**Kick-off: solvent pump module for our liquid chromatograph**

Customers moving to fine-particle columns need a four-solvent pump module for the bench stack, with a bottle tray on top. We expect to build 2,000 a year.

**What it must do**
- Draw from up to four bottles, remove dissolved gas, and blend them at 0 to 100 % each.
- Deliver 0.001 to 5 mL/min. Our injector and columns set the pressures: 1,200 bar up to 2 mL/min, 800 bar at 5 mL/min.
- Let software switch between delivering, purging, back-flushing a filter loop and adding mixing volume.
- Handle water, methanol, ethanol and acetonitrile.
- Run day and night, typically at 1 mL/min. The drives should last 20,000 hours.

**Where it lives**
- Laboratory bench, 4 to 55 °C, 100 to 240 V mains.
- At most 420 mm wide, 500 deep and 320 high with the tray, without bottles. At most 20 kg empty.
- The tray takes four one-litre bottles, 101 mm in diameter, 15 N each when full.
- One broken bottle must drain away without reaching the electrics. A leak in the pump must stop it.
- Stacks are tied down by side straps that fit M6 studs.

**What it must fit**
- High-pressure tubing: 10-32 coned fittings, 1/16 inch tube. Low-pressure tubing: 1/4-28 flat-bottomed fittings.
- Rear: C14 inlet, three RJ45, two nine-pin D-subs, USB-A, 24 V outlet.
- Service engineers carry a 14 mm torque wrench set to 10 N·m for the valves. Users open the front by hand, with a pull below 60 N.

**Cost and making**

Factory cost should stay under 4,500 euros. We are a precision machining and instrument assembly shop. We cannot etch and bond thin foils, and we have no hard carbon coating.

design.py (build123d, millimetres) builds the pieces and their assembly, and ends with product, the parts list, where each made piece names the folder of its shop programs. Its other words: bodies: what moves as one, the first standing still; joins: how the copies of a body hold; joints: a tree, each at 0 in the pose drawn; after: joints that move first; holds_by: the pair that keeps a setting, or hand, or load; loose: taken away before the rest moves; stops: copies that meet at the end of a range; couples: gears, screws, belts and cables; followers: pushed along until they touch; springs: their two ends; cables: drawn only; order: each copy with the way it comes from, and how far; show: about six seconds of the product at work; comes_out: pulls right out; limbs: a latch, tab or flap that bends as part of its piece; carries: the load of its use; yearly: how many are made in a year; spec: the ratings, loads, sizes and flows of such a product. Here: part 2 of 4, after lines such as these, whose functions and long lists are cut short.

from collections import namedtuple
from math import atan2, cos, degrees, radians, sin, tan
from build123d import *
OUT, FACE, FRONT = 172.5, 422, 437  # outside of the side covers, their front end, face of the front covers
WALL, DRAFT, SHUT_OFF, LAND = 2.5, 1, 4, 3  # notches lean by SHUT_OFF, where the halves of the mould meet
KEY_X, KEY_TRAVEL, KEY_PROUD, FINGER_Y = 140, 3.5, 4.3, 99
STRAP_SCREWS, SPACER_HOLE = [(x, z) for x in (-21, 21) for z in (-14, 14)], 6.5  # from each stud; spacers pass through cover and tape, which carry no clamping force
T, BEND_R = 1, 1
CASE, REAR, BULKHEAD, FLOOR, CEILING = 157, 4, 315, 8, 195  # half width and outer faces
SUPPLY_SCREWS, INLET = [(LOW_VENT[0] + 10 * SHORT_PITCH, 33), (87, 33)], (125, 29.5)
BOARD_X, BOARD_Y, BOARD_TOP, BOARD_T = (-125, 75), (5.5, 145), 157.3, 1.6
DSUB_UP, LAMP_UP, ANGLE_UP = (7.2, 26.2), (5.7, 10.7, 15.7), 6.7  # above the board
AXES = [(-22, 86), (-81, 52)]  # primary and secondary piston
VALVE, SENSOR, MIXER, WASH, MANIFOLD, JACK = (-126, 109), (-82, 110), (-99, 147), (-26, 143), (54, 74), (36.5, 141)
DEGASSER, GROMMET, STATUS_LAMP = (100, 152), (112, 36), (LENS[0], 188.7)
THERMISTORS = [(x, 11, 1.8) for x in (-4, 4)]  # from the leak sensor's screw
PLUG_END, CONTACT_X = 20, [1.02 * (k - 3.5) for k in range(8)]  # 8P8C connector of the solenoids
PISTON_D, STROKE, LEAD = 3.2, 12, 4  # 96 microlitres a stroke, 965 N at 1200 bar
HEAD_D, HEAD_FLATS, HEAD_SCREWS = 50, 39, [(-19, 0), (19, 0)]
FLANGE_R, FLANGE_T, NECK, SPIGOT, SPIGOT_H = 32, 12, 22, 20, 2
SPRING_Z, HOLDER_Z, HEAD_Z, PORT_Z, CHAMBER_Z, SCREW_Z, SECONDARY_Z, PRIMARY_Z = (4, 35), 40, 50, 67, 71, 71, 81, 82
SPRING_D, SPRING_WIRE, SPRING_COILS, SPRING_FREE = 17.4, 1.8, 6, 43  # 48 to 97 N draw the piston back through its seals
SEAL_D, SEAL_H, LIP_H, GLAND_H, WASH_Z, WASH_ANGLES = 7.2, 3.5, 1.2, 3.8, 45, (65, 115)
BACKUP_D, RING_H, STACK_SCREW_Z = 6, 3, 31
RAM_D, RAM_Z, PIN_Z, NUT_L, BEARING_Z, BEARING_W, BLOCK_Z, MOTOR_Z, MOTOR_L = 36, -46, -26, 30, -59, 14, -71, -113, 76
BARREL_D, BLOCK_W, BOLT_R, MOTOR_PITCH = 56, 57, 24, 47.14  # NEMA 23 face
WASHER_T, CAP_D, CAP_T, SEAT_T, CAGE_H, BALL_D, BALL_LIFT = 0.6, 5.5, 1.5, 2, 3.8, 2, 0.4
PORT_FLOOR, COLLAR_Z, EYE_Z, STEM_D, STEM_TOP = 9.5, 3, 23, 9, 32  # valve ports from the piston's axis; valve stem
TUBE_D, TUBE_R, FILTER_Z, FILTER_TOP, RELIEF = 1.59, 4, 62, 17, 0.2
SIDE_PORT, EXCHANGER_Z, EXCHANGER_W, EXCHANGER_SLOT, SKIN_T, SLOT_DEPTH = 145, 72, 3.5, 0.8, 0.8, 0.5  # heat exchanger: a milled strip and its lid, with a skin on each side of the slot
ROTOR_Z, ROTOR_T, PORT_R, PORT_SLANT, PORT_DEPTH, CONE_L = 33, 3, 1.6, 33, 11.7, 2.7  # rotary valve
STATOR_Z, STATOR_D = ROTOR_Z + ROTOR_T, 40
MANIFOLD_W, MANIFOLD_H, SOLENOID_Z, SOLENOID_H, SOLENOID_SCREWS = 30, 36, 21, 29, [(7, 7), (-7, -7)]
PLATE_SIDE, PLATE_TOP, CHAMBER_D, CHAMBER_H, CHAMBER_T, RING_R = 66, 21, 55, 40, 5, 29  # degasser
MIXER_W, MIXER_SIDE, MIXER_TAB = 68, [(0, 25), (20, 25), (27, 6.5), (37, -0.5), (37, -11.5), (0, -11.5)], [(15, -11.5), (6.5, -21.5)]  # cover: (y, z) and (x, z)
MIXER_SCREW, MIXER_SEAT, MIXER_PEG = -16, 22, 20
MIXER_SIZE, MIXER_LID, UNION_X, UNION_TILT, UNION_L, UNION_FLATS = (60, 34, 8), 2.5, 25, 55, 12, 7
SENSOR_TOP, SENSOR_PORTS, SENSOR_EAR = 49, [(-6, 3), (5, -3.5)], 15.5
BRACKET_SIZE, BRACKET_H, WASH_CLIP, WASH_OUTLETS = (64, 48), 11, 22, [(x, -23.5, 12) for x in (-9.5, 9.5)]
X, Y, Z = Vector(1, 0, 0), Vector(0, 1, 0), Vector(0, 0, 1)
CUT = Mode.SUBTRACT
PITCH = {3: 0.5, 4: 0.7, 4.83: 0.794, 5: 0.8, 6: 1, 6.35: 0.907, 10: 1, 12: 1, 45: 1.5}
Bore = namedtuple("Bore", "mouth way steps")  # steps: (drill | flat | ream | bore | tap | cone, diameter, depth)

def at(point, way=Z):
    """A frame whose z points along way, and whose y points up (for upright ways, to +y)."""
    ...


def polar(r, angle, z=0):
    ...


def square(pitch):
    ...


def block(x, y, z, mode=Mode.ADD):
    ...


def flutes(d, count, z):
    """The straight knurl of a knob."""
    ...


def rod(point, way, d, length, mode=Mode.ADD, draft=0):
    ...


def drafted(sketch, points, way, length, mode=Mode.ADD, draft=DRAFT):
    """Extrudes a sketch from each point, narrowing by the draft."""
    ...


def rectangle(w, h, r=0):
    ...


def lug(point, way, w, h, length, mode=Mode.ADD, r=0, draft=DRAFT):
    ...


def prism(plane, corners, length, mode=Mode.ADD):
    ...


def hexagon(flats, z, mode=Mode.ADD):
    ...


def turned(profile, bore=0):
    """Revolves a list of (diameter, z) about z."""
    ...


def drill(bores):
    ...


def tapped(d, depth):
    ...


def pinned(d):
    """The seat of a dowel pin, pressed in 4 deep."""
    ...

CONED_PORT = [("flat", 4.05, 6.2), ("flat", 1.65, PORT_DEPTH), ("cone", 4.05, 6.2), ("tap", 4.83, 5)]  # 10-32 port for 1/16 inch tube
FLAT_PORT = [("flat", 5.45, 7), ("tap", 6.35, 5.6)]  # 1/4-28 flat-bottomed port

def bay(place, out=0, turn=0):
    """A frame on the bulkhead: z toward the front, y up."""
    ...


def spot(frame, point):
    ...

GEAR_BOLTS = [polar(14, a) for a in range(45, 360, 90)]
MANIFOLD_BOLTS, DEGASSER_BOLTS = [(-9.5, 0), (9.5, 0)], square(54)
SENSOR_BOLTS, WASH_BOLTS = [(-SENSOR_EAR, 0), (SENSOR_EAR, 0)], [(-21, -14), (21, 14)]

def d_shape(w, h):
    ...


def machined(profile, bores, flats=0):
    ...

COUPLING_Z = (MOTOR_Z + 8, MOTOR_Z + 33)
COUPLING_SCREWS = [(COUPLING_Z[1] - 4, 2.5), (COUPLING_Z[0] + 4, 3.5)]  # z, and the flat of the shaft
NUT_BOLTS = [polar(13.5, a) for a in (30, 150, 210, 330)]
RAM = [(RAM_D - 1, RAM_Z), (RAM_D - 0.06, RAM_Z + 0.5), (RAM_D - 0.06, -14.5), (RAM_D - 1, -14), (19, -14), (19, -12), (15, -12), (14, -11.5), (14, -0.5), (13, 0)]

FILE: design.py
RAM_BORES = [Bore((0, 0, RAM_Z), Z, [("flat", 11, -RAM_Z - 3), ("bore", 18, NUT_L + 0.5)])]
RAM_HOLES = [*[Bore(p + Z * RAM_Z, Z, tapped(4, 8.5)) for p in NUT_BOLTS], Bore((0, RAM_D / 2, PIN_Z), -Y, [("flat", 4.8, 7.8), ("ream", 4.98, 7)])]


def make_ram():
    return machined(RAM, RAM_BORES + RAM_HOLES)


# ---------------------------------------------------------------- pump heads
PISTON_HOLDER = [(5, 0), (7, 2), (17.6, 2), (17.6, SPRING_Z[0]), (13.4, SPRING_Z[0]), (13.4, 6), (7, 6), (7, 13.5), (6, 14)]
PISTON_HOLDER_BORES = [Bore((0, 0, 14), -Z, [("flat", 3, 10.6), ("ream", PISTON_D - 0.025, 10)])]


def make_piston_holder():
    return machined(PISTON_HOLDER, PISTON_HOLDER_BORES)


def make_piston_spring():
    with BuildPart() as spring:
        turned([(SPRING_D, 0), (SPRING_D, SPRING_Z[1] - SPRING_Z[0])], SPRING_D - 2 * SPRING_WIRE)
    return spring.part


def disc(low, high):
    return [(HEAD_D - 1, low), (HEAD_D, low + 0.5), (HEAD_D, high - 0.5), (HEAD_D - 1, high)]


def screw_holes(top, low, seat=None):
    return [Bore((*p, top), -Z, [("drill", 5.5, top - low)] + ([("flat", 9.2, top - seat)] if seat else [])) for p in HEAD_SCREWS]


FIT, SPRING_BORE = SPIGOT - 0.04, 18
STACK_SCREWS = [polar(15, a) for a in (30, 210)]  # they keep housing, seal holder and head together off the drive
SUPPORT = [(NECK - 1, 0.5), (NECK - 0.04, 1), (NECK - 0.04, FLANGE_T), *disc(FLANGE_T, HOLDER_Z)]
SUPPORT_BORES = [Bore((0, 0, HOLDER_Z), -Z, [("drill", 15.5, HOLDER_Z - 0.5), ("bore", SPRING_BORE, HOLDER_Z - 1.5), ("bore", SPIGOT, SPIGOT_H + RELIEF)])]  # the lip keeps the piston in
SUPPORT_HOLES = screw_holes(HOLDER_Z, FLANGE_T) + [
    Bore(p + Z * FLANGE_T, Z, [("drill", 3.4, HOLDER_Z - FLANGE_T), ("flat", 6, STACK_SCREW_Z - FLANGE_T)]) for p in STACK_SCREWS]


def make_spring_housing():
    return machined(SUPPORT, SUPPORT_BORES + SUPPORT_HOLES)


SUPPORT_RING = [(SPRING_BORE - 0.06, 0), (SPRING_BORE - 0.06, RING_H)]  # seats the spring, backs the wash seal and guides the piston
SUPPORT_RING_BORES = [Bore((0, 0, RING_H), -Z, [("drill", 3.3, RING_H)])]
BACKUP_RING = [(BACKUP_D - 0.5, 0), (BACKUP_D + 0.04, 0.5), (BACKUP_D + 0.04, RING_H)]  # closes the gap behind the pressure seal
BACKUP_RING_BORES = [Bore((0, 0, 0), Z, [("drill", 3.1, RING_H), ("ream", PISTON_D + 0.06, RING_H)])]


def make_support_ring():
    return machined(SUPPORT_RING, SUPPORT_RING_BORES)


def make_backup_ring():
    return machined(BACKUP_RING, BACKUP_RING_BORES)


HOLDER_TOP = HEAD_Z - RELIEF  # the head bears on the spigot's end alone, which leaves no gap behind the pressure seal
SEAL_HOLDER = [(FIT, HOLDER_Z - SPIGOT_H), (FIT, HOLDER_Z), *disc(HOLDER_Z, HOLDER_TOP), (FIT, HOLDER_TOP), (FIT, HEAD_Z + SPIGOT_H)]
SEAL_HOLDER_BORES = [Bore((0, 0, HOLDER_Z - SPIGOT_H), Z, [("drill", 3.6, 14), ("flat", 5, 8.5), ("bore", SEAL_D, GLAND_H)]),
                     Bore((0, 0, HEAD_Z + SPIGOT_H), -Z, [("flat", 5, RING_H), ("bore", BACKUP_D, RING_H)])]
SEAL_HOLDER_HOLES = screw_holes(HOLDER_TOP, HOLDER_Z) + [Bore(p + Z * HOLDER_TOP, -Z, [("drill", 3.4, HOLDER_TOP - HOLDER_Z)]) for p in STACK_SCREWS]
WASH_PORTS = [Bore(polar(HEAD_D / 2, a, WASH_Z), -polar(1, a), [("drill", 2.5, HEAD_D / 2 - 1), ("tap", 3, 6)]) for a in WASH_ANGLES]


def make_seal_holder():
    return machined(SEAL_HOLDER, SEAL_HOLDER_BORES + SEAL_HOLDER_HOLES + WASH_PORTS)


SEAL = [(SEAL_D + 0.08, 0), (SEAL_D + 0.08, SEAL_H - 0.4), (SEAL_D - 0.2, SEAL_H)]  # polyethylene jacket
SEAL_BORES = [Bore((0, 0, SEAL_H), -Z, [("drill", 3, SEAL_H), ("ream", PISTON_D - 0.04, SEAL_H)]),
              Bore((0, 0, 0), Z, [("flat", PISTON_D + 0.05, SEAL_H - LIP_H)])]  # only the lip grips the piston
SEAL_GROOVE = (5.2, 1, 2)  # mean diameter, width, depth: the spring in it spreads the lips


def make_piston_seal():
    d, w, depth = SEAL_GROOVE
    with BuildPart() as seal:
        turned(SEAL)
        drill(SEAL_BORES)
        with BuildSketch(Plane.XY.offset(SEAL_H)):
            Circle((d + w) / 2)
            Circle((d - w) / 2, mode=CUT)
        extrude(amount=-depth, mode=CUT)
    return seal.part


def valve_port(depth, d=10):
    return [("flat", d - PITCH[d], depth), ("tap", d, depth - 1.6)]


def passage(angle, r, z):
    return Bore(polar(r, angle, z), -polar(1, angle), [("drill", 1.5, r - 1)])


CHAMBER = Bore((0, 0, HEAD_Z), Z, [("flat", 3.5, CHAMBER_Z - HEAD_Z), ("flat", 6, SPIGOT_H + GLAND_H), ("bore", SEAL_D, SPIGOT_H + GLAND_H), ("bore", SPIGOT, SPIGOT_H)])
PRIMARY, SECONDARY = disc(HEAD_Z, PRIMARY_Z), disc(HEAD_Z, SECONDARY_Z)
STACK_TAPS = [Bore(p + Z * HEAD_Z, Z, tapped(3, 7)) for p in STACK_SCREWS]
PRIMARY_BORES = [CHAMBER, Bore((0, 0, PRIMARY_Z), -Z, [("flat", 16, 0.5)])]
PRIMARY_HOLES = screw_holes(PRIMARY_Z, HEAD_Z, SCREW_Z) + STACK_TAPS + [Bore((0, s * HEAD_FLATS / 2, PORT_Z), -Y * s, valve_port(HEAD_FLATS / 2 - PORT_FLOOR, 12)) for s in (-1, 1)]
PRIMARY_PASSAGES = [passage(a, PORT_FLOOR, PORT_Z) for a in (90, 270)]
EXCHANGER_T, CAP_FLOOR = 2 * SKIN_T + SLOT_DEPTH, SECONDARY_Z - EXCHANGER_Z + CAP_T  # the plug clamps the exchanger's end on a seal cap
SECONDARY_BORES = [CHAMBER, Bore((0, 0, SECONDARY_Z), -Z, [*valve_port(CAP_FLOOR - CAP_T + 0.3), ("flat", 5, CAP_FLOOR), ("bore", CAP_D, CAP_FLOOR)])]
PLUG_SEAT = Bore((0, 0, SECONDARY_Z), -Z, [("flat", 27, 0.8)])
SECONDARY_HOLES = screw_holes(SECONDARY_Z, HEAD_Z, SCREW_Z) + STACK_TAPS + [Bore((0, HEAD_FLATS / 2, FILTER_Z), -Y, valve_port(HEAD_FLATS / 2 - PORT_FLOOR))] + [
    Bore((x, 7, SECONDARY_Z), -Z, [("drill", 3, 3)]) for x in (-18, 18)]
SECONDARY_INLET = Bore(polar(HEAD_D / 2, SIDE_PORT, EXCHANGER_Z + EXCHANGER_T / 2), -polar(1, SIDE_PORT), [("flat", 4.5, HEAD_D / 2 - 3.7)])
SECONDARY_PASSAGES = [passage(90, PORT_FLOOR, FILTER_Z)]


def pump_head(profile, bores):
    with BuildPart() as head:
        turned(profile)
        block((-HEAD_D, HEAD_D), (-HEAD_FLATS / 2, HEAD_FLATS / 2), (HEAD_Z, PRIMARY_Z), Mode.INTERSECT)
        drill(bores)
    return head.part


def make_primary_head():
    return pump_head(PRIMARY, PRIMARY_BORES + PRIMARY_HOLES + PRIMARY_PASSAGES)


def make_secondary_head():
    return pump_head(SECONDARY, SECONDARY_BORES + SECONDARY_HOLES + [PLUG_SEAT, SECONDARY_INLET] + SECONDARY_PASSAGES)


NOSE = 0.3  # a nose stops short of the port's floor, so that its seal cap takes the load; z = 0 is that floor


def hexagon_head(d, neck, flats, top):
    """The end of a thread, its relief and the hexagon."""
    corners = round(flats * 1.16, 1)
    return [(d, neck - 2), (d - 1.4, neck - 2), (d - 1.4, neck), (flats, neck), (corners, neck + 0.7), (corners, top - 0.7), (flats, top)]


CARTRIDGE, FILTER_STACK = CAP_T + SEAT_T + CAGE_H + 2 * WASHER_T, CAP_T + SEAT_T + WASHER_T
M10_NOSE = [(8.8, NOSE), (8.8, 2), (10, 2.6)]
VALVE_BODY = [(10, NOSE), (10.8, 0.7), (10.8, COLLAR_Z), (STEM_D, COLLAR_Z), (STEM_D, STEM_TOP - 0.5), (STEM_D - 1, STEM_TOP)]
VALVE_BODY_BORES = [Bore((0, 0, NOSE), Z, [("flat", 5, CARTRIDGE - NOSE), ("bore", CAP_D, CAP_T)]),
                    Bore((0, 0, STEM_TOP), -Z, [("flat", 5, STEM_TOP - EYE_Z + 2 + WASHER_T), ("tap", 6, 8)])]
VALVE_BODY_HOLES = [Bore((STEM_D / 2, 0, EYE_Z), -X, [("drill", 5, STEM_D)]), Bore((0, 0, CARTRIDGE), Z, [("drill", 1.5, EYE_Z - CARTRIDGE - 2)])]
STEM_RINGS = [(STEM_D - 0.3, z, 0.4) for z in (19, 20, 21)]  # root diameter, z, width
VALVE_NUT = [(10.8, COLLAR_Z), (12, COLLAR_Z + 0.6), *hexagon_head(12, 11, 14, 18)]  # it bears on the collar: the stem is held with its eye toward the tube
VALVE_NUT_BORES = [Bore((0, 0, COLLAR_Z), Z, [("drill", STEM_D + 0.1, 18 - COLLAR_Z)])]
SEAL_CAP = [(CAP_D + 0.04, 0), (CAP_D + 0.04, CAP_T - 0.2), (CAP_D - 0.3, CAP_T)]  # pressed into a nose, it keeps what lies behind it in
SEAL_CAP_BORES = [Bore((0, 0, CAP_T), -Z, [("drill", 1.2, CAP_T), ("flat", 3, 0.5)])]
HEAD_PLUG = [(EXCHANGER_W, 0), (EXCHANGER_W, 0.5), (8.8, 0.5), (10, 1.1), *hexagon_head(10, 7.4, 19, 11.4), (9, 11.4), (9, 12.4), (8, 12.9)]
FILTER_HOUSING = M10_NOSE + hexagon_head(10, 11, 14, FILTER_TOP)
FILTER_BORES = [Bore((0, 0, NOSE), Z, [("flat", 5, FILTER_STACK - NOSE), ("drill", 1, 5.5), ("bore", CAP_D, CAP_T)])]
FILTER_PORT = Bore((0, 0, FILTER_TOP), -Z, CONED_PORT)


def make_valve_body():
    with BuildPart() as body:
        turned(VALVE_BODY)
        for d, z, width in STEM_RINGS:
            add(ring(STEM_D + 1, d, z, z + width), mode=CUT)
        drill(VALVE_BODY_BORES + VALVE_BODY_HOLES)
    return body.part


def make_valve_nut():
    return machined(VALVE_NUT, VALVE_NUT_BORES, 14)


def make_seal_cap():
    return machined(SEAL_CAP, SEAL_CAP_BORES)


def make_head_plug():
    return machined(HEAD_PLUG, [], 19)


def make_filter_housing():
    return machined(FILTER_HOUSING, FILTER_BORES + [FILTER_PORT], 14)


BALL_Z = 0.8  # the ball's centre above its seat
BALL_CAGE = [(4.95, 0), (4.95, CAGE_H)]
BALL_CAGE_BORES = [Bore((0, 0, 0), Z, [("flat", 3, BALL_Z + BALL_D / 2 + BALL_LIFT - WASHER_T)]), Bore((0, 0, CAGE_H), -Z, [("flat", 3, 0.8)])]
BALL_CAGE_HOLES = [Bore((x, 0, CAGE_H - 0.8), -Z, [("drill", 1, 1.4)]) for x in (-0.9, 0.9)]


def make_ball_cage():
    return machined(BALL_CAGE, BALL_CAGE_BORES + BALL_CAGE_HOLES)


CONNECTOR = [(4.2, -5), (4.8, -4.7), (4.8, STEM_D / 2), (6, STEM_D / 2), (6, 8.7), (5.4, 9)]  # its shoulder sets its flat on a gold washer in the valve's stem
CONNECTOR_BORES = [Bore((0, 0, 9), -Z, [("flat", 1.65, 7), ("drill", 1, 9.8)])]
CONNECTOR_HOLES = [Bore((0, -2, 0), Y, [("drill", 1, 2)])]


def make_connector():
    with BuildPart() as connector:
        turned(CONNECTOR)
        block((-3, 3), (-4, -2), (-5, 9), CUT)
        drill(CONNECTOR_BORES + CONNECTOR_HOLES)
    return connector.part


HEADS = [bay(axis) for axis in AXES]
INLET_VALVE, OUTLET_VALVE = (at((AXES[0][0], BULKHEAD + PORT_Z, AXES[0][1] + s * PORT_FLOOR), Z * s) for s in (-1, 1))
INLET_EYE, OUTLET_EYE = (spot(valve, (0, 0, EYE_Z)) for valve in (INLET_VALVE, OUTLET_VALVE))
EXCHANGER_KNEE = polar(30, SIDE_PORT)
EXCHANGER_LINE = [Vector(-36, OUTLET_EYE.Z - AXES[1][1]), Vector(-36, 55), Vector(EXCHANGER_KNEE.X, 26), EXCHANGER_KNEE, Vector(0, 0)]  # from the secondary piston's axis
EXCHANGER_PATH = [OUTLET_EYE - X * 2, *[spot(HEADS[1], EXCHANGER_LINE[0] + Z * z) for z in (PORT_Z, EXCHANGER_Z + SKIN_T)]]
INLET_MIXER_PATH = [INLET_EYE + X * 35.5, INLET_EYE + X * 46, spot(bay(MANIFOLD), (0, 0, PORT_Z)), spot(bay(MANIFOLD), (0, 0, MANIFOLD_H - 7))]
EXCHANGER_WALL, INLET_MIXER_WALL = 0.55, 0.4


def capillary(corners, wall):
    with BuildPart() as tube:
        with BuildLine() as path:
            FilletPolyline(*corners, radius=TUBE_R)
        with BuildSketch(Plane(corners[0], z_dir=corners[1] - corners[0])):
            Circle(TUBE_D / 2)
            Circle(TUBE_D / 2 - wall, mode=CUT)
        sweep(path=path.wire())
    return tube.part


def make_exchanger_tube():
    return capillary(EXCHANGER_PATH, EXCHANGER_WALL)


def exchanger_form(w, low, high):
    with BuildLine() as line:
        FilletPolyline(*EXCHANGER_LINE, radius=TUBE_R)
    with BuildPart() as form:
        with BuildSketch(Plane.XY.offset(low)):
            SlotArc(line.wire(), w)
        extrude(amount=high - low)
    return form.part


def make_exchanger_strip():  # its milled slot holds 33 microlitres
    top = SKIN_T + SLOT_DEPTH
    body, slot = exchanger_form(EXCHANGER_W, 0, top), exchanger_form(EXCHANGER_SLOT, SKIN_T, top)
    with BuildPart() as strip:
        add(body)
        add(slot, mode=CUT)
        for point, d in ((EXCHANGER_LINE[0], 1.65), (EXCHANGER_LINE[-1], 1)):
            rod(point, Z, d, SKIN_T, CUT)
    return strip.part


def make_exchanger_lid():
    return exchanger_form(EXCHANGER_W, 0, SKIN_T)


def make_inlet_tube():
    return capillary(INLET_MIXER_PATH, INLET_MIXER_WALL)


def make_valve_cap():
    with BuildPart() as cap:
        turned([(11.4, 0), (10.2, 11)])
        rod((0, 0, 0), Z, 8.6, 4, CUT, 0.5)
        rod((0, 0, 4), Z, 7, 5.5, CUT, DRAFT)
    return cap.part


# ---------------------------------------------------------------- rotary valve, proportioning valve, degasser and mixer
MOUNT_TOP, UNION_D, UNION_Z, DOWEL_D = 20, 49, (12, 26.5), 2.5
HEAD_DOWEL, STATOR_DOWEL = polar(19.25, 90), polar(16.3, 90)  # they set the ports to the actuator
VALVE_MOUNT = [(45, 0), (46, 0.5), (46, 8), (42.6, 8), (42.6, 11), (45, 11), (45, MOUNT_TOP - 1), (43, MOUNT_TOP)]
VALVE_MOUNT_BORES = [Bore((0, 0, MOUNT_TOP), -Z, [("drill", 20, MOUNT_TOP), ("bore", 22.1, MOUNT_TOP), ("bore", 34, 16)])]
VALVE_MOUNT_HOLES = [Bore(p, Z, [("drill", 3.4, 4)]) for p in GEAR_BOLTS] + [Bore(HEAD_DOWEL + Z * MOUNT_TOP, -Z, pinned(DOWEL_D))]
UNION_NUT = [(UNION_D - 1, UNION_Z[0]), (UNION_D, UNION_Z[0] + 0.5), (UNION_D, UNION_Z[1] - 0.5), (UNION_D - 1, UNION_Z[1])]
UNION_NUT_BORES = [Bore((0, 0, UNION_Z[0]), Z, [("drill", 20, UNION_Z[1] - UNION_Z[0]), ("bore", STATOR_D + 0.3, UNION_Z[1] - UNION_Z[0]), ("bore", 43.5, 12), ("tap", 45, 9)])]
SCALLOP_D, SCALLOP_H = 10, 9
SCALLOPS = [polar((UNION_D + SCALLOP_D) / 2 - 0.8, a) for a in range(0, 360, 30)]


def make_valve_mount():
    return machined(VALVE_MOUNT, VALVE_MOUNT_BORES + VALVE_MOUNT_HOLES)


def make_union_nut():
    return machined(UNION_NUT, UNION_NUT_BORES + [Bore(p + Z * UNION_Z[1], -Z, [("flat", SCALLOP_D, SCALLOP_H)]) for p in SCALLOPS])


STATOR_LAND, LAND_D, STATOR_SEAT, PASSAGE_L, PASSAGE_D = 0.3, 5, 4.3, 4.3, 0.45
DISC_T, DISC_H, THRUST_Z = 1.5, 1.62, 17.6  # four discs in series, squeezed by 1.7, press the rotor on the land with 3 kN: 184 MPa dry, 159 with 1200 bar in the grooves
DISC_Z = THRUST_Z - 4 * DISC_H
STATOR_BOLTS = [polar(16.3, a) for a in (30, 150, 270)]
HOUSING_TOP = STATOR_Z + STATOR_LAND
VALVE_HOUSING = [(33, 8), (33.94, 8.5), (33.94, MOUNT_TOP), (43, MOUNT_TOP), (43, 24), (STATOR_D, 24), (STATOR_D, HOUSING_TOP)]
VALVE_HOUSING_BORES = [Bore((0, 0, HOUSING_TOP), -Z, [("drill", 11.8, HOUSING_TOP - 8), ("bore", 26.1, HOUSING_TOP - DISC_Z), ("ream", 12.1, HOUSING_TOP - 8)])]
VALVE_HOUSING_HOLES = [*[Bore(p + Z * HOUSING_TOP, -Z, tapped(3, 7.5)) for p in STATOR_BOLTS], Bore(STATOR_DOWEL + Z * HOUSING_TOP, -Z, pinned(DOWEL_D)),
                       Bore(HEAD_DOWEL + Z * MOUNT_TOP, Z, [("drill", DOWEL_D + 0.1, 2.4)])]


def make_valve_housing():
    return machined(VALVE_HOUSING, VALVE_HOUSING_BORES + VALVE_HOUSING_HOLES)


ROTOR_PINS = [polar(7, a) for a in (90, 200, 330)]  # uneven, so that the seal fits one way only
KEYWAY_W, KEYWAY_END = 2, 17
VALVE_SHAFT = [(11, 2.5), (11.98, 3), (11.98, THRUST_Z + 9), (24, THRUST_Z + 9), (24, ROTOR_Z)]
VALVE_SHAFT_BORES = [Bore((0, 0, 2.5), Z, [("drill", 7.8, 18.5), ("ream", 8.03, 17.5)])]
VALVE_SHAFT_HOLES = [Bore(p + Z * ROTOR_Z, -Z, pinned(3)) for p in ROTOR_PINS]


def make_valve_shaft():
    with BuildPart() as shaft:
        turned(VALVE_SHAFT)
        drill(VALVE_SHAFT_BORES + VALVE_SHAFT_HOLES)
        with BuildSketch(Plane.XZ):  # open slot for the key of the gearmotor
            SlotCenterPoint((0, KEYWAY_END / 2), (0, KEYWAY_END), KEYWAY_W)
        extrude(amount=-6, mode=CUT)
    return shaft.part


ROTOR = [(20, 0), (20, ROTOR_T)]
ROTOR_HOLES = [Bore(p + Z * ROTOR_T, -Z, [("drill", 3.05, ROTOR_T)]) for p in ROTOR_PINS]
GROOVE_H, GROOVE_ANGLE, SYSTEM_PORT, BRIDGES = 0.4, 60, 180, [(225, 90), (0, 45)]  # a V-groove from the centre to one port, an arc over three and an arc over two
# Turns of the rotor, which leads the centre port straight to the system at 0. Ports: filter loop 0 and 225, mixer 45 and 90, waste 315
BACK_FLUSH, PURGE, FILTER_IN_LINE, MIXER_IN_LINE = 45, 135, 180, 225


def rotor_grooves():
    return [Edge.make_line((0, 0), polar(PORT_R, SYSTEM_PORT)), *[Edge.make_circle(PORT_R, Plane.XY, start, start + arc) for start, arc in BRIDGES]]


def make_rotor_seal():
    with BuildPart() as rotor:
        turned(ROTOR)
        drill(ROTOR_HOLES)
        for line in rotor_grooves():
            with BuildSketch(Plane.XY.offset(ROTOR_T)):
                SlotArc(line, 2 * GROOVE_H * tan(radians(GROOVE_ANGLE / 2)))
            extrude(amount=0.02 - GROOVE_H, taper=GROOVE_ANGLE / 2, mode=CUT)
    return rotor.part


def stator_port(angle):
    outward = polar(sin(radians(PORT_SLANT)), angle, cos(radians(PORT_SLANT)))
    return Bore(polar(PORT_R, angle) + outward * (PASSAGE_L + PORT_DEPTH), -outward, CONED_PORT)


def stator_height(d):
    mouth = stator_port(0).mouth
    return mouth.Z - (d / 2 - mouth.X) * tan(radians(PORT_SLANT))


PORT_ANGLES, STATOR_TOP = range(0, 360, 45), stator_height(11)
STATOR = [(LAND_D, 0), (LAND_D, STATOR_LAND), (STATOR_D, STATOR_LAND), (STATOR_D, stator_height(STATOR_D)), (11, STATOR_TOP)]
CENTRE_PORT = Bore((0, 0, STATOR_TOP), -Z, CONED_PORT)
STATOR_HOLES = [Bore(p + Z * 12, -Z, [("flat", 6, 12 - STATOR_SEAT), ("drill", 3.2, 12)]) for p in STATOR_BOLTS]
STATOR_KEY = Bore(STATOR_DOWEL + Z * STATOR_LAND, Z, [("drill", DOWEL_D + 0.1, 2.4)])
STATOR_PASSAGES = [Bore(mouth + way * PORT_DEPTH, way, [("drill", PASSAGE_D, PASSAGE_L + 0.3)]) for mouth, way, steps in map(stator_port, PORT_ANGLES)] + [
    Bore((0, 0, 0), Z, [("drill", PASSAGE_D, round(STATOR_TOP - PORT_DEPTH + 0.3, 1))])]


def make_stator():
    return machined(STATOR, [stator_port(a) for a in PORT_ANGLES] + [CENTRE_PORT, STATOR_KEY] + STATOR_HOLES + STATOR_PASSAGES)


SIDES = range(0, 360, 90)
MANIFOLD_INLETS = [polar(9.5, a, MANIFOLD_H) for a in SIDES]
SOLENOID_SEATS = [at(polar(MANIFOLD_W / 2, a, SOLENOID_Z), polar(1, a)) for a in SIDES]
MANIFOLD_BORES = [  # passages
    Bore((0, 0, MANIFOLD_H), -Z, FLAT_PORT + [("drill", 1.4, MANIFOLD_H - SOLENOID_Z + 3)]),
    *[Bore(p, -Z, FLAT_PORT + [("drill", 1.5, MANIFOLD_H - SOLENOID_Z - 2.5)]) for p in MANIFOLD_INLETS],
    *[Bore((*p, 0), Z, tapped(3, 8)) for p in MANIFOLD_BOLTS],
    *[Bore(spot(seat, p), -polar(1, a), steps) for a, seat in zip(SIDES, SOLENOID_SEATS) for p, steps in (
        ((0, 3), [("drill", 1.5, 6)]), ((0, -3), [("drill", 1.5, MANIFOLD_W / 2)]), *[(p, tapped(3, 7)) for p in SOLENOID_SCREWS])]]


def make_manifold():
    with BuildPart() as manifold:
        block((-MANIFOLD_W / 2, MANIFOLD_W / 2), (-MANIFOLD_W / 2, MANIFOLD_W / 2), (0, MANIFOLD_H))
        drill(MANIFOLD_BORES)
    return manifold.part


CHANNELS, LEG_X = (-16.5, -5.5, 5.5, 16.5), 8  # the degasser stands on the wet side of the bulkhead
DEGASSER_PORTS = [(x, y) for x in (-LEG_X, LEG_X) for y in CHANNELS]
PORT_PLATE_BORES = [*[Bore((*p, PLATE_TOP), -Z, FLAT_PORT + [("drill", 1, 9.3)]) for p in DEGASSER_PORTS],
                    *[Bore((*p, CHAMBER_T), Z, FLAT_PORT) for p in DEGASSER_PORTS],
                    *[Bore((*p, PLATE_TOP), -Z, [("drill", 3.4, PLATE_TOP - CHAMBER_T)]) for p in DEGASSER_BOLTS]]
RING_GROOVE = (2.7, 1.55)  # for an O-ring 56 x 2


def make_port_plate():
    with BuildPart() as plate:
        block((-PLATE_SIDE / 2, PLATE_SIDE / 2), (-PLATE_SIDE / 2, PLATE_SIDE / 2), (CHAMBER_T, PLATE_TOP))
        drill(PORT_PLATE_BORES)
        with BuildSketch(Plane.XY.offset(CHAMBER_T)):
            Circle(RING_R + RING_GROOVE[0] / 2)
            Circle(RING_R - RING_GROOVE[0] / 2, mode=CUT)
        extrude(amount=RING_GROOVE[1], mode=CUT)
    return plate.part


def chamber_hollow():
    with BuildPart() as form:
        rod((0, 0, 0), Z, CHAMBER_D - 2 * WALL, CHAMBER_H - WALL, draft=DRAFT)
        fillet(form.edges().sort_by(Axis.Z)[-1], 1.5)
        rod((0, 0, CHAMBER_H - WALL), Z, 2.6, WALL + 9, draft=DRAFT)
    return form.part


def make_vacuum_chamber():
    with BuildPart() as chamber:
        rod((0, 0, 0), Z, CHAMBER_D, CHAMBER_H, draft=DRAFT)
        fillet(chamber.edges().sort_by(Axis.Z)[-1], 4)
        extrude(rectangle(PLATE_SIDE, PLATE_SIDE, 4), CHAMBER_T, taper=DRAFT)
        rod((0, 0, CHAMBER_H), Z, 5, 9, draft=DRAFT)
        add(chamber_hollow(), mode=CUT)
        for p in DEGASSER_BOLTS:
            rod((*p, CHAMBER_T), -Z, 3.5, CHAMBER_T, CUT, DRAFT)
    return chamber.part


def channels(a, b, *meanders):
    """A straight channel from a to b, and longer ones beside it (near y, far y, legs), so that each portion arrives spread over several strokes."""
    lines = [[a, b]]
    for near, far, legs in meanders:
        step = (b[0] - a[0]) / legs
        lines.append([a, *[(a[0] + step * (k + end), near if k % 2 else far) for k in range(legs) for end in (0, 1)], b])
    return lines


def cut_channels(lines, z):
    with BuildSketch(Plane.XY.offset(z)) as grooves:
        for line in lines:
            for a, b in zip(line, line[1:]):
                SlotCenterPoint((Vector(a) + b) / 2, b, CHANNEL_W)
    extrude(grooves.sketch, CHANNEL_H, dir=Z, mode=CUT)


CHANNEL_W, CHANNEL_H = 1.5, 1
UNION_WAY = Vector(0, cos(radians(UNION_TILT)), sin(radians(UNION_TILT)))
UNIONS = [Vector(s * UNION_X, 30.1, 1.2) for s in (1, -1)]  # on the block's bevel, which lies under the ledge of the cover
MIXER_CHANNELS = channels((-UNION_X, 26.8), (UNION_X, 26.8), (23.5, 20, 7), (16, 11, 9))  # 50, 85 and 122 long, 365 microlitres
MIXER_BORES = [Bore(p, -UNION_WAY, [("flat", 4.05, 3.1), ("drill", 1, 5.8)]) for p in UNIONS]

MIXER_UNION = [(3.6, -3), (4, -2.8), (4, 0), (UNION_FLATS, 0), (8.1, 0.3), (8.1, UNION_L - 0.3), (UNION_FLATS, UNION_L)]
UNION_BORES, UNION_PORT = [Bore((0, 0, -3), Z, [("drill", 1, 3.6)])], Bore((0, 0, UNION_L), -Z, CONED_PORT)


def make_mixer_block():
    w, deep, t = MIXER_SIZE
    with BuildPart() as mixer:
        block((-w / 2, w / 2), (0, deep), (-t / 2, t / 2))
        split(bisect_by=Plane(UNIONS[0], z_dir=UNION_WAY), keep=Keep.BOTTOM)
        drill(MIXER_BORES)
        cut_channels(MIXER_CHANNELS, -t / 2)
    return mixer.part


def make_mixer_lid():
    w, deep, t = MIXER_SIZE
    with BuildPart() as lid:
        block((-w / 2, w / 2), (0, deep), (0, MIXER_LID))
    return lid.part


def make_mixer_union():
    return machined(MIXER_UNION, UNION_BORES + [UNION_PORT], UNION_FLATS)


STRIP_X, STRIP_Y, STRIP_Z, STRIP_LID, STRIP_ENDS = (9, 39), (-11, 8), (-2, 2), 1, [(14, 0), (34, 0)]  # the flat inlet mixer, from the inlet valve's eye
STRIP_CHANNELS = channels(*STRIP_ENDS, (3, 5.5, 3), (-3, -8.5, 5))  # 20, 36 and 59 long, 165 microlitres
STRIP_SOCKET = 3.5
STRIP_BORES = [*[Bore((x, 0, 0), way, [("flat", 1.65, STRIP_SOCKET), ("drill", 1, 5)]) for x, way in zip(STRIP_X, (X, -X))],
               *[Bore((*p, STRIP_Z[0]), Z, [("flat", CHANNEL_W, 2.6)]) for p in STRIP_ENDS]]


def make_inlet_mixer():
    with BuildPart() as mixer:
        block(STRIP_X, STRIP_Y, STRIP_Z)
        drill(STRIP_BORES)
        cut_channels(STRIP_CHANNELS, STRIP_Z[0])
    return mixer.part


MIXER_STUB = (2, STRIP_X[0] + STRIP_SOCKET)  # from the connector's socket into the mixer's


def make_mixer_stub():
    return ring(TUBE_D, TUBE_D - 2 * INLET_MIXER_WALL, *MIXER_STUB)


def make_inlet_mixer_lid():
    with BuildPart() as lid:
        block(STRIP_X, STRIP_Y, (0, STRIP_LID))
    return lid.part


def mixer_form(inset=0):
    """The stepped outside of the cover, with its tab; with an inset, its hollow."""
    top, bottom, front = MIXER_SIDE[0][1], MIXER_SIDE[-1][1], MIXER_SIDE[3][0]
    half = [(MIXER_W / 2, top), (MIXER_W / 2, bottom), *MIXER_TAB]
    with BuildSketch() as face:
        Polygon(*half[::-1], *[(-x, z) for x, z in half], align=None)
        offset(amount=-inset, kind=Kind.INTERSECTION)
        fillet(face.vertices(), 1 if inset else 2)
    with BuildSketch(Plane.YZ) as side:
        Polygon((-10, -40), (front, -40), *MIXER_SIDE[3:0:-1], (MIXER_SIDE[1][0], 40), (-10, 40), align=None)
        offset(amount=-inset, kind=Kind.INTERSECTION)
    with BuildPart() as form:
        drafted(face.sketch, [(0, 0, 0)], Y, front + 1)
        extrude(side.sketch, MIXER_W, both=True, mode=Mode.INTERSECT)
    return form.part


def screw_pocket(mode, grow=0):
    lug((0, MIXER_SIDE[3][0], MIXER_SCREW - 2.7), -Y, 9 + 2 * grow, 20 + 2 * grow, MIXER_SIDE[3][0] - MIXER_SEAT + grow, mode, 2)


def make_mixer_cover():
    w, deep, t = MIXER_SIZE
    with BuildPart() as hollow:
        add(mixer_form(WALL))
        screw_pocket(CUT, 2)
        rod((0, MIXER_SEAT, MIXER_SCREW), -Y, 7.5, MIXER_SEAT, CUT, DRAFT)  # boss of the screw
        for x, z, seat in ((0, 16, t / 2), (-18, -10, -t / 2 - MIXER_LID), (18, -10, -t / 2 - MIXER_LID)):  # ribs that guide the block
            lug((x, deep + 1, z), -Y, 2, 2 * abs(z - seat) - 0.1, deep + 1, CUT, draft=0.5)
        lug((0, deep, MIXER_PEG), -Y, 6, 2.8, deep, CUT, draft=0.5)
    with BuildPart() as cover:
        add(mixer_form())
        add(hollow.part, mode=CUT)
        screw_pocket(CUT)
        rod((0, 0, MIXER_SCREW), Y, 3.8, MIXER_SEAT, CUT, 0.5)
        lug((0, 0, MIXER_PEG), -Y, 4.6, 1.6, 2.5)  # a tongue in the bulkhead keeps it from turning
        drafted(rectangle(9.3, 15.3, 2), [(p.X, 15, 6.2) for p in UNIONS], Y, 23, CUT)  # the unions look through these
    return cover.part


# ---------------------------------------------------------------- bought parts
def ring(d, bore, low, high):
    with BuildPart() as piece:
        turned([(d, low), (d, high)], bore)
    return piece.part


def make_cap_screw(d, length):
    head, key = {3: (5.5, 2.5), 4: (7, 3), 5: (8.5, 4)}[d]
    with BuildPart() as screw:
        turned([(0.76 * d, -length), (d, 0.12 * d - length), (d, 0), (head, 0), (head, 0.9 * d), (head - 0.16 * d, d)])
        hexagon(key, (0.45 * d, d), CUT)
    return screw.part


def make_pan_screw(d, length, pointed=False):
    head, high = {2.9: (5.5, 2.4), 3: (5.6, 2.4), 4: (8, 3.1), 4.8: (9.1, 4)}[d]
    tip = [(0.2 * d, -length), (d, 0.8 * d - length)] if pointed else [(0.76 * d, -length), (d, 0.12 * d - length)]
    with BuildPart() as screw:
        turned(tip + [(d, 0), (head, 0), (head, 0.45 * high), (0.6 * head, high)])
        for w, h in ((0.25, 0.07), (0.07, 0.25)):
            block((-w * head, w * head), (-h * head, h * head), (0.4 * high, high), CUT)
    return screw.part


def make_set_screw(d, length):
    with BuildPart() as screw:
        turned([(0.76 * d, -length), (d, 0.12 * d - length), (d, 0)])
        hexagon(d / 2, (-0.4 * length, 0), CUT)
    return screw.part


def make_dowel(d, length):
    return machined([(d - 0.6, 0), (d, 0.3), (d, length - 0.3), (d - 0.6, length)], [])


def make_nut(d, flats, high):
    return machined([(flats, 0), (1.16 * flats, 0.05 * flats), (1.16 * flats, high - 0.05 * flats), (flats, high)], [Bore((0, 0, 0), Z, [("tap", d, high)])], flats)


LUG_T, SPRING_WASHER_T = 0.75, 0.9


def make_earth_lug():
    with BuildPart() as terminal:
        turned([(8, 0), (8, LUG_T)], 4.3)
        block((3, 7), (-1.4, 1.4), (0, LUG_T))
        rod((6.2, 0, 1.65), X, 3.3, 4.8)
        rod((6.2, 0, 1.65), X, 1.8, 4.8, CUT)
    return terminal.part


def make_weld_stud():
    return machined([(7.5, 0), (7.5, 1), (5.3, 1), (5.3, 2), (6, 2), (6, 11.4), (4.8, 12)], [])


def make_thumb_screw():
    with BuildPart() as screw:
        turned([(4.6, -8), (6, -7.3), (6, 0), (11, 0), (11, 6.3), (9.6, 7)])
        flutes(11, 24, (0, 7))
    return screw.part


def make_fitting(head="hexagon", bore=1.6):
    """10-32 nut with its ferrule seated in the cone; z = 0 is the mouth of the port."""
    with BuildPart() as nut:
        shank = [(2.2, -8.74), (4, -6.27), (4, -4.8), (4.83, -4.8), (4.83, 3)]
        if head == "hexagon":
            turned(shank, bore)
            hexagon(6.35, (3, 8))
            if bore:
                rod((0, 0, 3), Z, bore, 5, CUT)
        else:
            turned(shank + [(4.83, 5), (8.5, 6), (8.5, 14), (7.5, 14.5)], bore)
            flutes(8.5, 20, (5, 14.5))
    return nut.part


def make_tube_nut(top=12):
    """1/4-28 nut with its ferrule."""
    with BuildPart() as nut:
        turned([(5, -7), (5, -5), (6.35, -5), (6.35, 3), (8, 3), (8, top - 0.5), (7, top)], 1.6)
    return nut.part


def make_barb():
    with BuildPart() as barb:
        turned([(3, -4), (3, 0), (5, 0), (5, 2.5), (1.1, 2.5), (1.1, 5), (1.3, 5), (0.9, 7)], 0.6)
    return barb.part


def make_ball():
    with BuildPart() as ball:
        Sphere(BALL_D / 2)
    return ball.part


def make_torus(d, cord):
    with BuildPart() as torus:
        Torus(d / 2, cord / 2)
    return torus.part


def make_disc_spring():
    with BuildPart() as spring:
        with BuildSketch(Plane.XZ):
            Polygon((6.1, DISC_H - DISC_T), (12.5, 0), (12.5, DISC_T), (6.1, DISC_H), align=None)
        revolve(axis=Axis.Z)
    return spring.part


def make_thrust_race():
    with BuildPart() as race:
        turned([(23, 2.7), (23, 6.3), (25.8, 6.3), (25.8, 9)], 12)
    return race.part


def make_ball_screw():
    with BuildPart() as screw:
        end, shoulder = COUPLING_Z[1] - 9, COUPLING_Z[1] + 1
        turned([(5, end), (6, end + 0.5), (6, shoulder), (8, shoulder), (8, BEARING_Z), (10, BEARING_Z), (10, -4.5), (9, -4)])
        block((-3, 3), (2.5, 3), (end, COUPLING_Z[1]), CUT)
    return screw.part


def make_ball_nut():
    with BuildPart() as nut:
        turned([(35, RAM_Z - 5), (35, RAM_Z), (18, RAM_Z), (18, RAM_Z + NUT_L - 0.8), (16.4, RAM_Z + NUT_L)], 10)
        block((-20, 20), (-11, 11), (RAM_Z - 5, 0), Mode.INTERSECT)
        for p in NUT_BOLTS:
            rod(p + Z * RAM_Z, -Z, 4.5, 5, CUT)
    return nut.part


COUPLING_TAPS = [Bore((0, 9.5, z), -Y, [("tap", 4, 9.5)]) for z, flat in COUPLING_SCREWS]


def make_coupling():
    low, high = COUPLING_Z
    return machined([(19, low), (19, high)], [Bore((0, 0, high), -Z, [("flat", 6, 11)]), Bore((0, 0, low), Z, [("flat", 8, 14)]), *COUPLING_TAPS])


def make_motor():
    with BuildPart() as motor:
        block((-28.2, 28.2), (-28.2, 28.2), (-MOTOR_L, 0))
        chamfer(motor.edges().filter_by(Axis.Z), 4)
        rod((0, 0, 0), Z, 38.1, 1.6)
        rod((0, 0, 1.6), -Z, 8.2, 6.6, CUT)
        rod((0, 0, -MOTOR_L), -Z, 44, 18)  # encoder
        for x, y in square(MOTOR_PITCH):
            rod((x, y, 0), -Z, 5.1, 5, CUT)
            block((x * 0.79, x * 1.3), (y * 0.79, y * 1.3), (-MOTOR_L, -5), CUT)
    return motor.part


def make_gear_motor():
    return machined([(30, -110.5), (30, -96.5), (36, -96.5), (36, 0), (22, 0), (22, 2.5)],
                    [Bore((0, 0, 2.5), -Z, [("flat", 8.1, 8.5)]), *[Bore(p, -Z, [("tap", 3, 7)]) for p in GEAR_BOLTS]])


def make_flatted_shaft(length, flat):
    with BuildPart() as shaft:
        rod((0, 0, -4), Z, 8, length + 4)
        block((-4, 4), (flat, 4), (length - 15, length), CUT)
    return shaft.part


def make_keyed_shaft():
    with BuildPart() as shaft:
        rod((0, 0, -6), Z, 8, 26)
        with BuildSketch(Plane.XZ), Locations((0, 12)):  # DIN 6885 key 2 x 2 x 12
            SlotOverall(12, KEYWAY_W - 0.03, rotation=90)
        extrude(amount=-4.8)
    return shaft.part


def make_fan_frame():
    with BuildPart() as frame:
        for z in (0, 21):
            extrude(Pos(Z=z) * rectangle(60, 60, 4), 4)
        rod((0, 0, 0), Z, 59.6, 25)
        rod((0, 0, 0), Z, 57, 25, CUT)
        rod((0, 0, 0), Z, 31, 3)
        with PolarLocations(22, 3, -90), Locations((0, 0, 1.5)):
            Box(14, 3.8, 3)
        for p in square(50):
            rod((*p, 0), Z, 4.3, 25, CUT)
    return frame.part


def make_fan_rotor():
    with BuildPart() as rotor:
        rod((0, 0, 3.4), Z, 31, 21)
        with PolarLocations(20.3, 7), Locations((0, 0, 14)):
            Box(13, 18, 1.2, rotation=(50, 0, 0))
    return rotor.part


SUPPLY_Y, SWITCH_Z = (9, 89), 15


def make_power_supply():
    with BuildPart() as supply:
        block((-92, 150), SUPPLY_Y, (FLOOR + T, 54))
        for x, z in SUPPLY_SCREWS:
            rod((x, REAR + T, z), Y, 9, 4)
            rod((x, REAR + T, z), Y, 4, 9, CUT)
        rod((KEY_X, SUPPLY_Y[1], SWITCH_Z), -Y, 6.2, 8, CUT)
        extrude(at((INLET[0], REAR, INLET[1]), Y) * rectangle(30.4, 22.4, 1.5), 16, dir=Y, mode=CUT)
    return supply.part


def make_mains_inlet():  # IEC 60320 C14
    with BuildPart() as inlet:
        extrude(Pos(Z=-16) * rectangle(30.4, 22.4, 1.5), 18.5)
        prism(Plane.XY.offset(-14.5), [(-12.2, 8.2), (-12.2, -3.5), (-7.5, -8.2), (7.5, -8.2), (12.2, -3.5), (12.2, 8.2)], 17, CUT)
        for x, y, length in ((-7, 2, 12), (7, 2, 12), (0, -2, 15)):
            block((x - 1, x + 1), (y - 2, y + 2), (-14.5, length - 14.5))
    return inlet.part


def make_rj45():
    with BuildPart() as socket:
        block((-8.2, 8.2), (0, 15), (-21, 0.5))
        for half, y in ((5.95, (5.3, 12.3)), (3.15, (3.4, 5.3)), (2, (1.7, 3.4))):
            block((-half, half), y, (-14, 0.5), CUT)
    return socket.part


def make_dsub_pair():  # DE-9 plug below, DE-9 socket above
    pins = [(2.77 * (k - 2), 1.4) for k in range(5)] + [(2.77 * (k - 1.5), -1.4) for k in range(4)]
    with BuildPart() as pair:
        block((-15.4, 15.4), (0, 32.4), (-13, -T))
        for up in DSUB_UP:
            extrude(Pos(0, up, -T) * d_shape(18.4, 9.2), 6, dir=Z)
            for x in (-12.5, 12.5):
                rod((x, up, -T), -Z, 2.84, 6, CUT)
        extrude(Pos(0, DSUB_UP[0], 5) * d_shape(17.4, 8.2), 5.5, dir=-Z, mode=CUT)
        for x, y in pins:
            rod((x, DSUB_UP[0] + y, -0.5), Z, 1, 5)
            rod((x, DSUB_UP[1] + y, 5), -Z, 1.4, 5, CUT)
    return pair.part


def make_jack_post():
    with BuildPart() as post:
        hexagon(4.75, (0, 5))
        rod((0, 0, 0), -Z, 2.84, 5.5)
        rod((0, 0, 5), -Z, 2.4, 4, CUT)
    return post.part


def make_usb_socket():
    with BuildPart() as socket:
        block((-3.3, 3.3), (0, 15), (-18, 0.3))
        block((-2.55, 2.55), (1.25, 13.75), (-9, 0.3), CUT)
        block((0.3, 2.1), (2, 13), (-9, -0.7))
    return socket.part


def make_dc_socket():
    with BuildPart() as socket:
        block((-4.5, 4.5), (0, 11), (-12, 2.5))
        rod((0, 6, 2.5), -Z, 6.3, 9, CUT)
        rod((0, 6, -6.5), Z, 2, 8)
    return socket.part


def make_switch_bank():
    with BuildPart() as bank:
        block((-11, 11), (0, 12), (-13, -4))
        for k in range(8):
            block((2.54 * k - 9.6, 2.54 * k - 8.2), (6.5, 9), (-4, -2))
    return bank.part


def make_lamp_tower():
    with BuildPart() as tower:
        block((-2.3, 2.3), (0, 18.4), (-10, -3))
        for up in LAMP_UP:
            rod((0, up, -3), Z, 2.8, 1.8)
    return tower.part


def make_board_angle():
    with BuildPart() as angle:
        block((-3.5, 3.5), (0, 10.5), (-9, -T))
        rod((0, ANGLE_UP, -T), -Z, 4, 8, CUT)
    return angle.part


def make_lamp():
    with BuildPart() as lamp:
        turned([(4, -8), (4.4, -4), (5.2, -T - 0.3), (5.2, -T), (4.4, -T), (4.4, 0), (5.5, 0), (5.5, 1), (3, 1), (3, 3), (2.2, 4), (0.3, 4.4)])
        block((-0.6, 0.6), (-3, 3), (-8, -0.5), CUT)  # the slit lets its barbs close
    return lamp.part


def make_socket_contact():
    with BuildPart() as contact:
        block((-0.25, 0.25), (4.95, 5.3), (-14, 7))
    return contact.part


def make_panel_socket():  # 8P8C, for a cut-out of 14.2 x 15.2
    with BuildPart() as socket:
        extrude(rectangle(16, 18, 1), 10)
        block((-7, 7), (-7.5, 7.5), (-14, 0))
        for s in (-1, 1):
            prism(Plane.YZ.offset(-3), [(s * 7.5, -T), (s * 8.1, -T), (s * 7.5, -T - 4)], 6)
            block((-7, 7), (s * 5.5, s * 6.5), (-14, 0), CUT)
        for half, y, top in ((5.9, (-2, 5), 10), (3.1, (-3.2, -2), 10), (1.7, (-5, -2), 10), (3.1, (-5, -2), 8.5)):
            block((-half, half), y, (0.5, top), CUT)
        for x in CONTACT_X:  # the contacts are stitched into these slots
            block((x - 0.23, x + 0.23), (4.95, 5.3), (-14, 7), CUT)
    return socket.part


def make_panel_plug():
    with BuildPart() as plug:
        block((-5.85, 5.85), (-1.95, 4.95), (0.5, PLUG_END))
        prism(Plane.YZ.offset(-3), [(-1.95, 1), (-2.8, 1), (-5.4, 16), (-4.6, 16), (-1.95, 2.5)], 6)  # latch
        for s in (-1, 1):
            block((s * 1.6, s * 3), (-6, -2), (8.4, 16), CUT)
    return plug.part


def make_solenoid():
    with BuildPart() as valve:
        extrude(rectangle(22, 22, 1), 6)  # seat block
        extrude(rectangle(21, 21, 3), SOLENOID_H)  # coil
        extrude(Pos(Z=SOLENOID_H - 3) * rectangle(22, 22, 2), 3)  # end plate
        hexagon(7, (SOLENOID_H, SOLENOID_H + 2.5))  # lock nut of the stroke screw
        rod((0, 0, SOLENOID_H), Z, 4, 4)
        block((-6, 6), (10.2, 10.5), (8, SOLENOID_H - 5), CUT)  # field of the type plate
        for x, y in SOLENOID_SCREWS:
            rod((x, y, 0), Z, 3.4, SOLENOID_H, CUT)
            rod((-x, y, SOLENOID_H), Z, 4.5, 2.5)  # its own two screws
            rod((-x, y, SOLENOID_H + 1), Z, 2.2, 1.5, CUT)
            rod((x, 11, 3), Y, 3.5, 0.8)  # rivets
        for y in (-3, 3):
            rod((0, y, 0), Z, 1.5, 4, CUT)
        block((-0.75, 0.75), (-3.7, 3.7), (3, 4.5), CUT)
    return valve.part


def make_pressure_sensor():
    with BuildPart() as sensor:
        turned([(25, 0), (25, SENSOR_TOP - 0.5), (24, SENSOR_TOP)])
        extrude(rectangle(2 * SENSOR_EAR + 7, 10, 3), 3)
        drill([Bore((*p, SENSOR_TOP), -Z, CONED_PORT) for p in SENSOR_PORTS] + [Bore((*p, 0), Z, [("drill", 3.4, 3)]) for p in SENSOR_BOLTS])
        a, b = (Vector(*p, SENSOR_TOP - PORT_DEPTH) for p in SENSOR_PORTS)
        rod(a, b - a, 1, (b - a).length, CUT)
    return sensor.part


def make_wash_pump():
    with BuildPart() as pump:
        turned([(25, -35), (25, 0), (40, 0), (40, 3), (35, 3), (35, 22)])
        fillet(pump.edges().sort_by(Axis.Z)[-1], 3)
        prism(Plane.XY.offset(3), [(-16.5, -5), (-13.5, -18.5), (13.5, -18.5), (16.5, -5)], 16)
        rod((0, 0, 22), -Z, 25, 0.4, CUT)
        rod((0, 0, 21), Z, 5, 1.5)
        for p in WASH_OUTLETS:
            rod(p, Y, 11, 10)
            rod(p, Y, 3, 6, CUT)
        for s in (-1, 1):  # pressed at the top, each clip lets go of the bracket
            block((s * 15, s * WASH_CLIP), (-5, 5), (8, 9.5))
            block((s * WASH_CLIP, s * (WASH_CLIP + 1.5)), (-8, 8), (2, 16))
            prism(Plane.XZ.offset(-2), [(s * (WASH_CLIP + x), z) for x, z in ((0, 2), (0, -T), (-0.6, -T), (0.6, -T - 3), (1.5, -T - 3), (1.5, 2))], 4)
    return pump.part


def make_vacuum_pump():
    with BuildPart() as pump:
        block((-16, 16), (-32, 32), (0, 8))
        block((-16, 16), (2, 32), (8, 46))
        rod((0, 2, 23), -Y, 30, 40)
        rod((0, 17, 46), Z, 4.5, 9)
        rod((0, 32, 27), Y, 4.5, 9)  # exhaust
        for y in (-25, 25):
            rod((0, y, 0), Z, 3, 6, CUT)
    return pump.part


def make_membrane_coil():
    with BuildPart() as coil:
        rod((0, -3.5, -24), Y, 20, 7)
        rod((0, -3.5, -24), Y, 10, 7, CUT)
        for x in (-LEG_X, LEG_X):
            rod((x, 0, 7), -Z, TUBE_D, 27)
            rod((x, 0, 7), -Z, 1, 29, CUT)
        add(at((0, -2.5, -24), Y) * ring(18, 12, 0, 5), mode=CUT)
    return coil.part


def make_grommet():
    with BuildPart() as grommet:
        turned([(20, -2.5), (20, -T), (16, -T), (16, 0), (20, 0), (20, 1.5)], 12)
    return grommet.part


def make_leak_sensor():
    with BuildPart() as sensor:
        extrude(Pos(Y=3) * rectangle(14, 16, 1), 3.5)
        rod((0, 0, 0), Z, 3.2, 3.5, CUT)
        for p in THERMISTORS:
            rod(p, -Y, 1.4, 4, CUT)
    return sensor.part


def make_thermistor():
    """Its leads are bent down, so that the bead hangs in the sump."""
    with BuildPart() as thermistor:
        with BuildLine() as leads:
            FilletPolyline((0, -4, 0), (0, 6, 0), (0, 6, -5), radius=2.5)
        with BuildSketch(Plane.XZ.offset(4)):
            Circle(0.7)
        sweep(path=leads.wire())
        add(Pos(0, 6, -8) * machined([(1, 0), (2.4, 0.8), (2.4, 2.4), (1.6, 3.4)], []))
    return thermistor.part


# ---------------------------------------------------------------- places
def on_board(x):
    return at((x, REAR, BOARD_TOP), -Y)


def on_side(side, y, z, out):
    return at((side * (OUT + out), y, z), X * side)


def on_plates(places, out):
    """The screws of the strap plates, four to each."""
    return [on_side(*place, out) * Pos(p) for place in places for p in STRAP_SCREWS]


def in_port(frame, bore):
    return frame * at(bore.mouth, -bore.way)


FLIP = Rot(X=180)
STATOR_AT, MANIFOLD_AT = bay(VALVE, STATOR_Z), bay(MANIFOLD, 0, 45)
FILTER_AT = HEADS[1] * at((0, PORT_FLOOR, FILTER_Z), Y)
EXCHANGER_AT, MIXER_AT = HEADS[1] * Pos(Z=EXCHANGER_Z), Pos(MIXER[0], BULKHEAD, MIXER[1])
PLUG_AT = EXCHANGER_AT * Pos(Z=EXCHANGER_T) * Rot(Z=-8)
UNION_AT = [MIXER_AT * at(p, UNION_WAY) for p in UNIONS]
CHECK_VALVES = [INLET_VALVE, OUTLET_VALVE]
SEATS = [Pos(INLET_VALVE.position - Z * (CARTRIDGE - WASHER_T)), Pos(OUTLET_VALVE.position + Z * CAP_T)]  # both open upward
SEALS = [head * place for head in HEADS for place in (Pos(Z=HEAD_Z + SPIGOT_H), Pos(Z=HOLDER_Z - SPIGOT_H))]
BARBS = [in_port(head, port) for head in HEADS for port in WASH_PORTS]
PORTS = {angle: in_port(STATOR_AT, stator_port(angle)) for angle in PORT_ANGLES}
FITTINGS = [in_port(FILTER_AT, FILTER_PORT), *[bay(SENSOR) * Pos(*p, SENSOR_TOP) for p in SENSOR_PORTS],
            in_port(STATOR_AT, CENTRE_PORT), PORTS[0], PORTS[225], PORTS[45], PORTS[90], *[in_port(union, UNION_PORT) for union in UNION_AT]]
TUBE_NUTS = [*[MANIFOLD_AT * Pos(p) for p in MANIFOLD_INLETS], *[bay(DEGASSER, PLATE_TOP) * Pos(p) for p in DEGASSER_PORTS],
             *[bay(DEGASSER, CHAMBER_T) * Pos(x, y) * FLIP for y in CHANNELS for x in (-LEG_X, LEG_X)]]
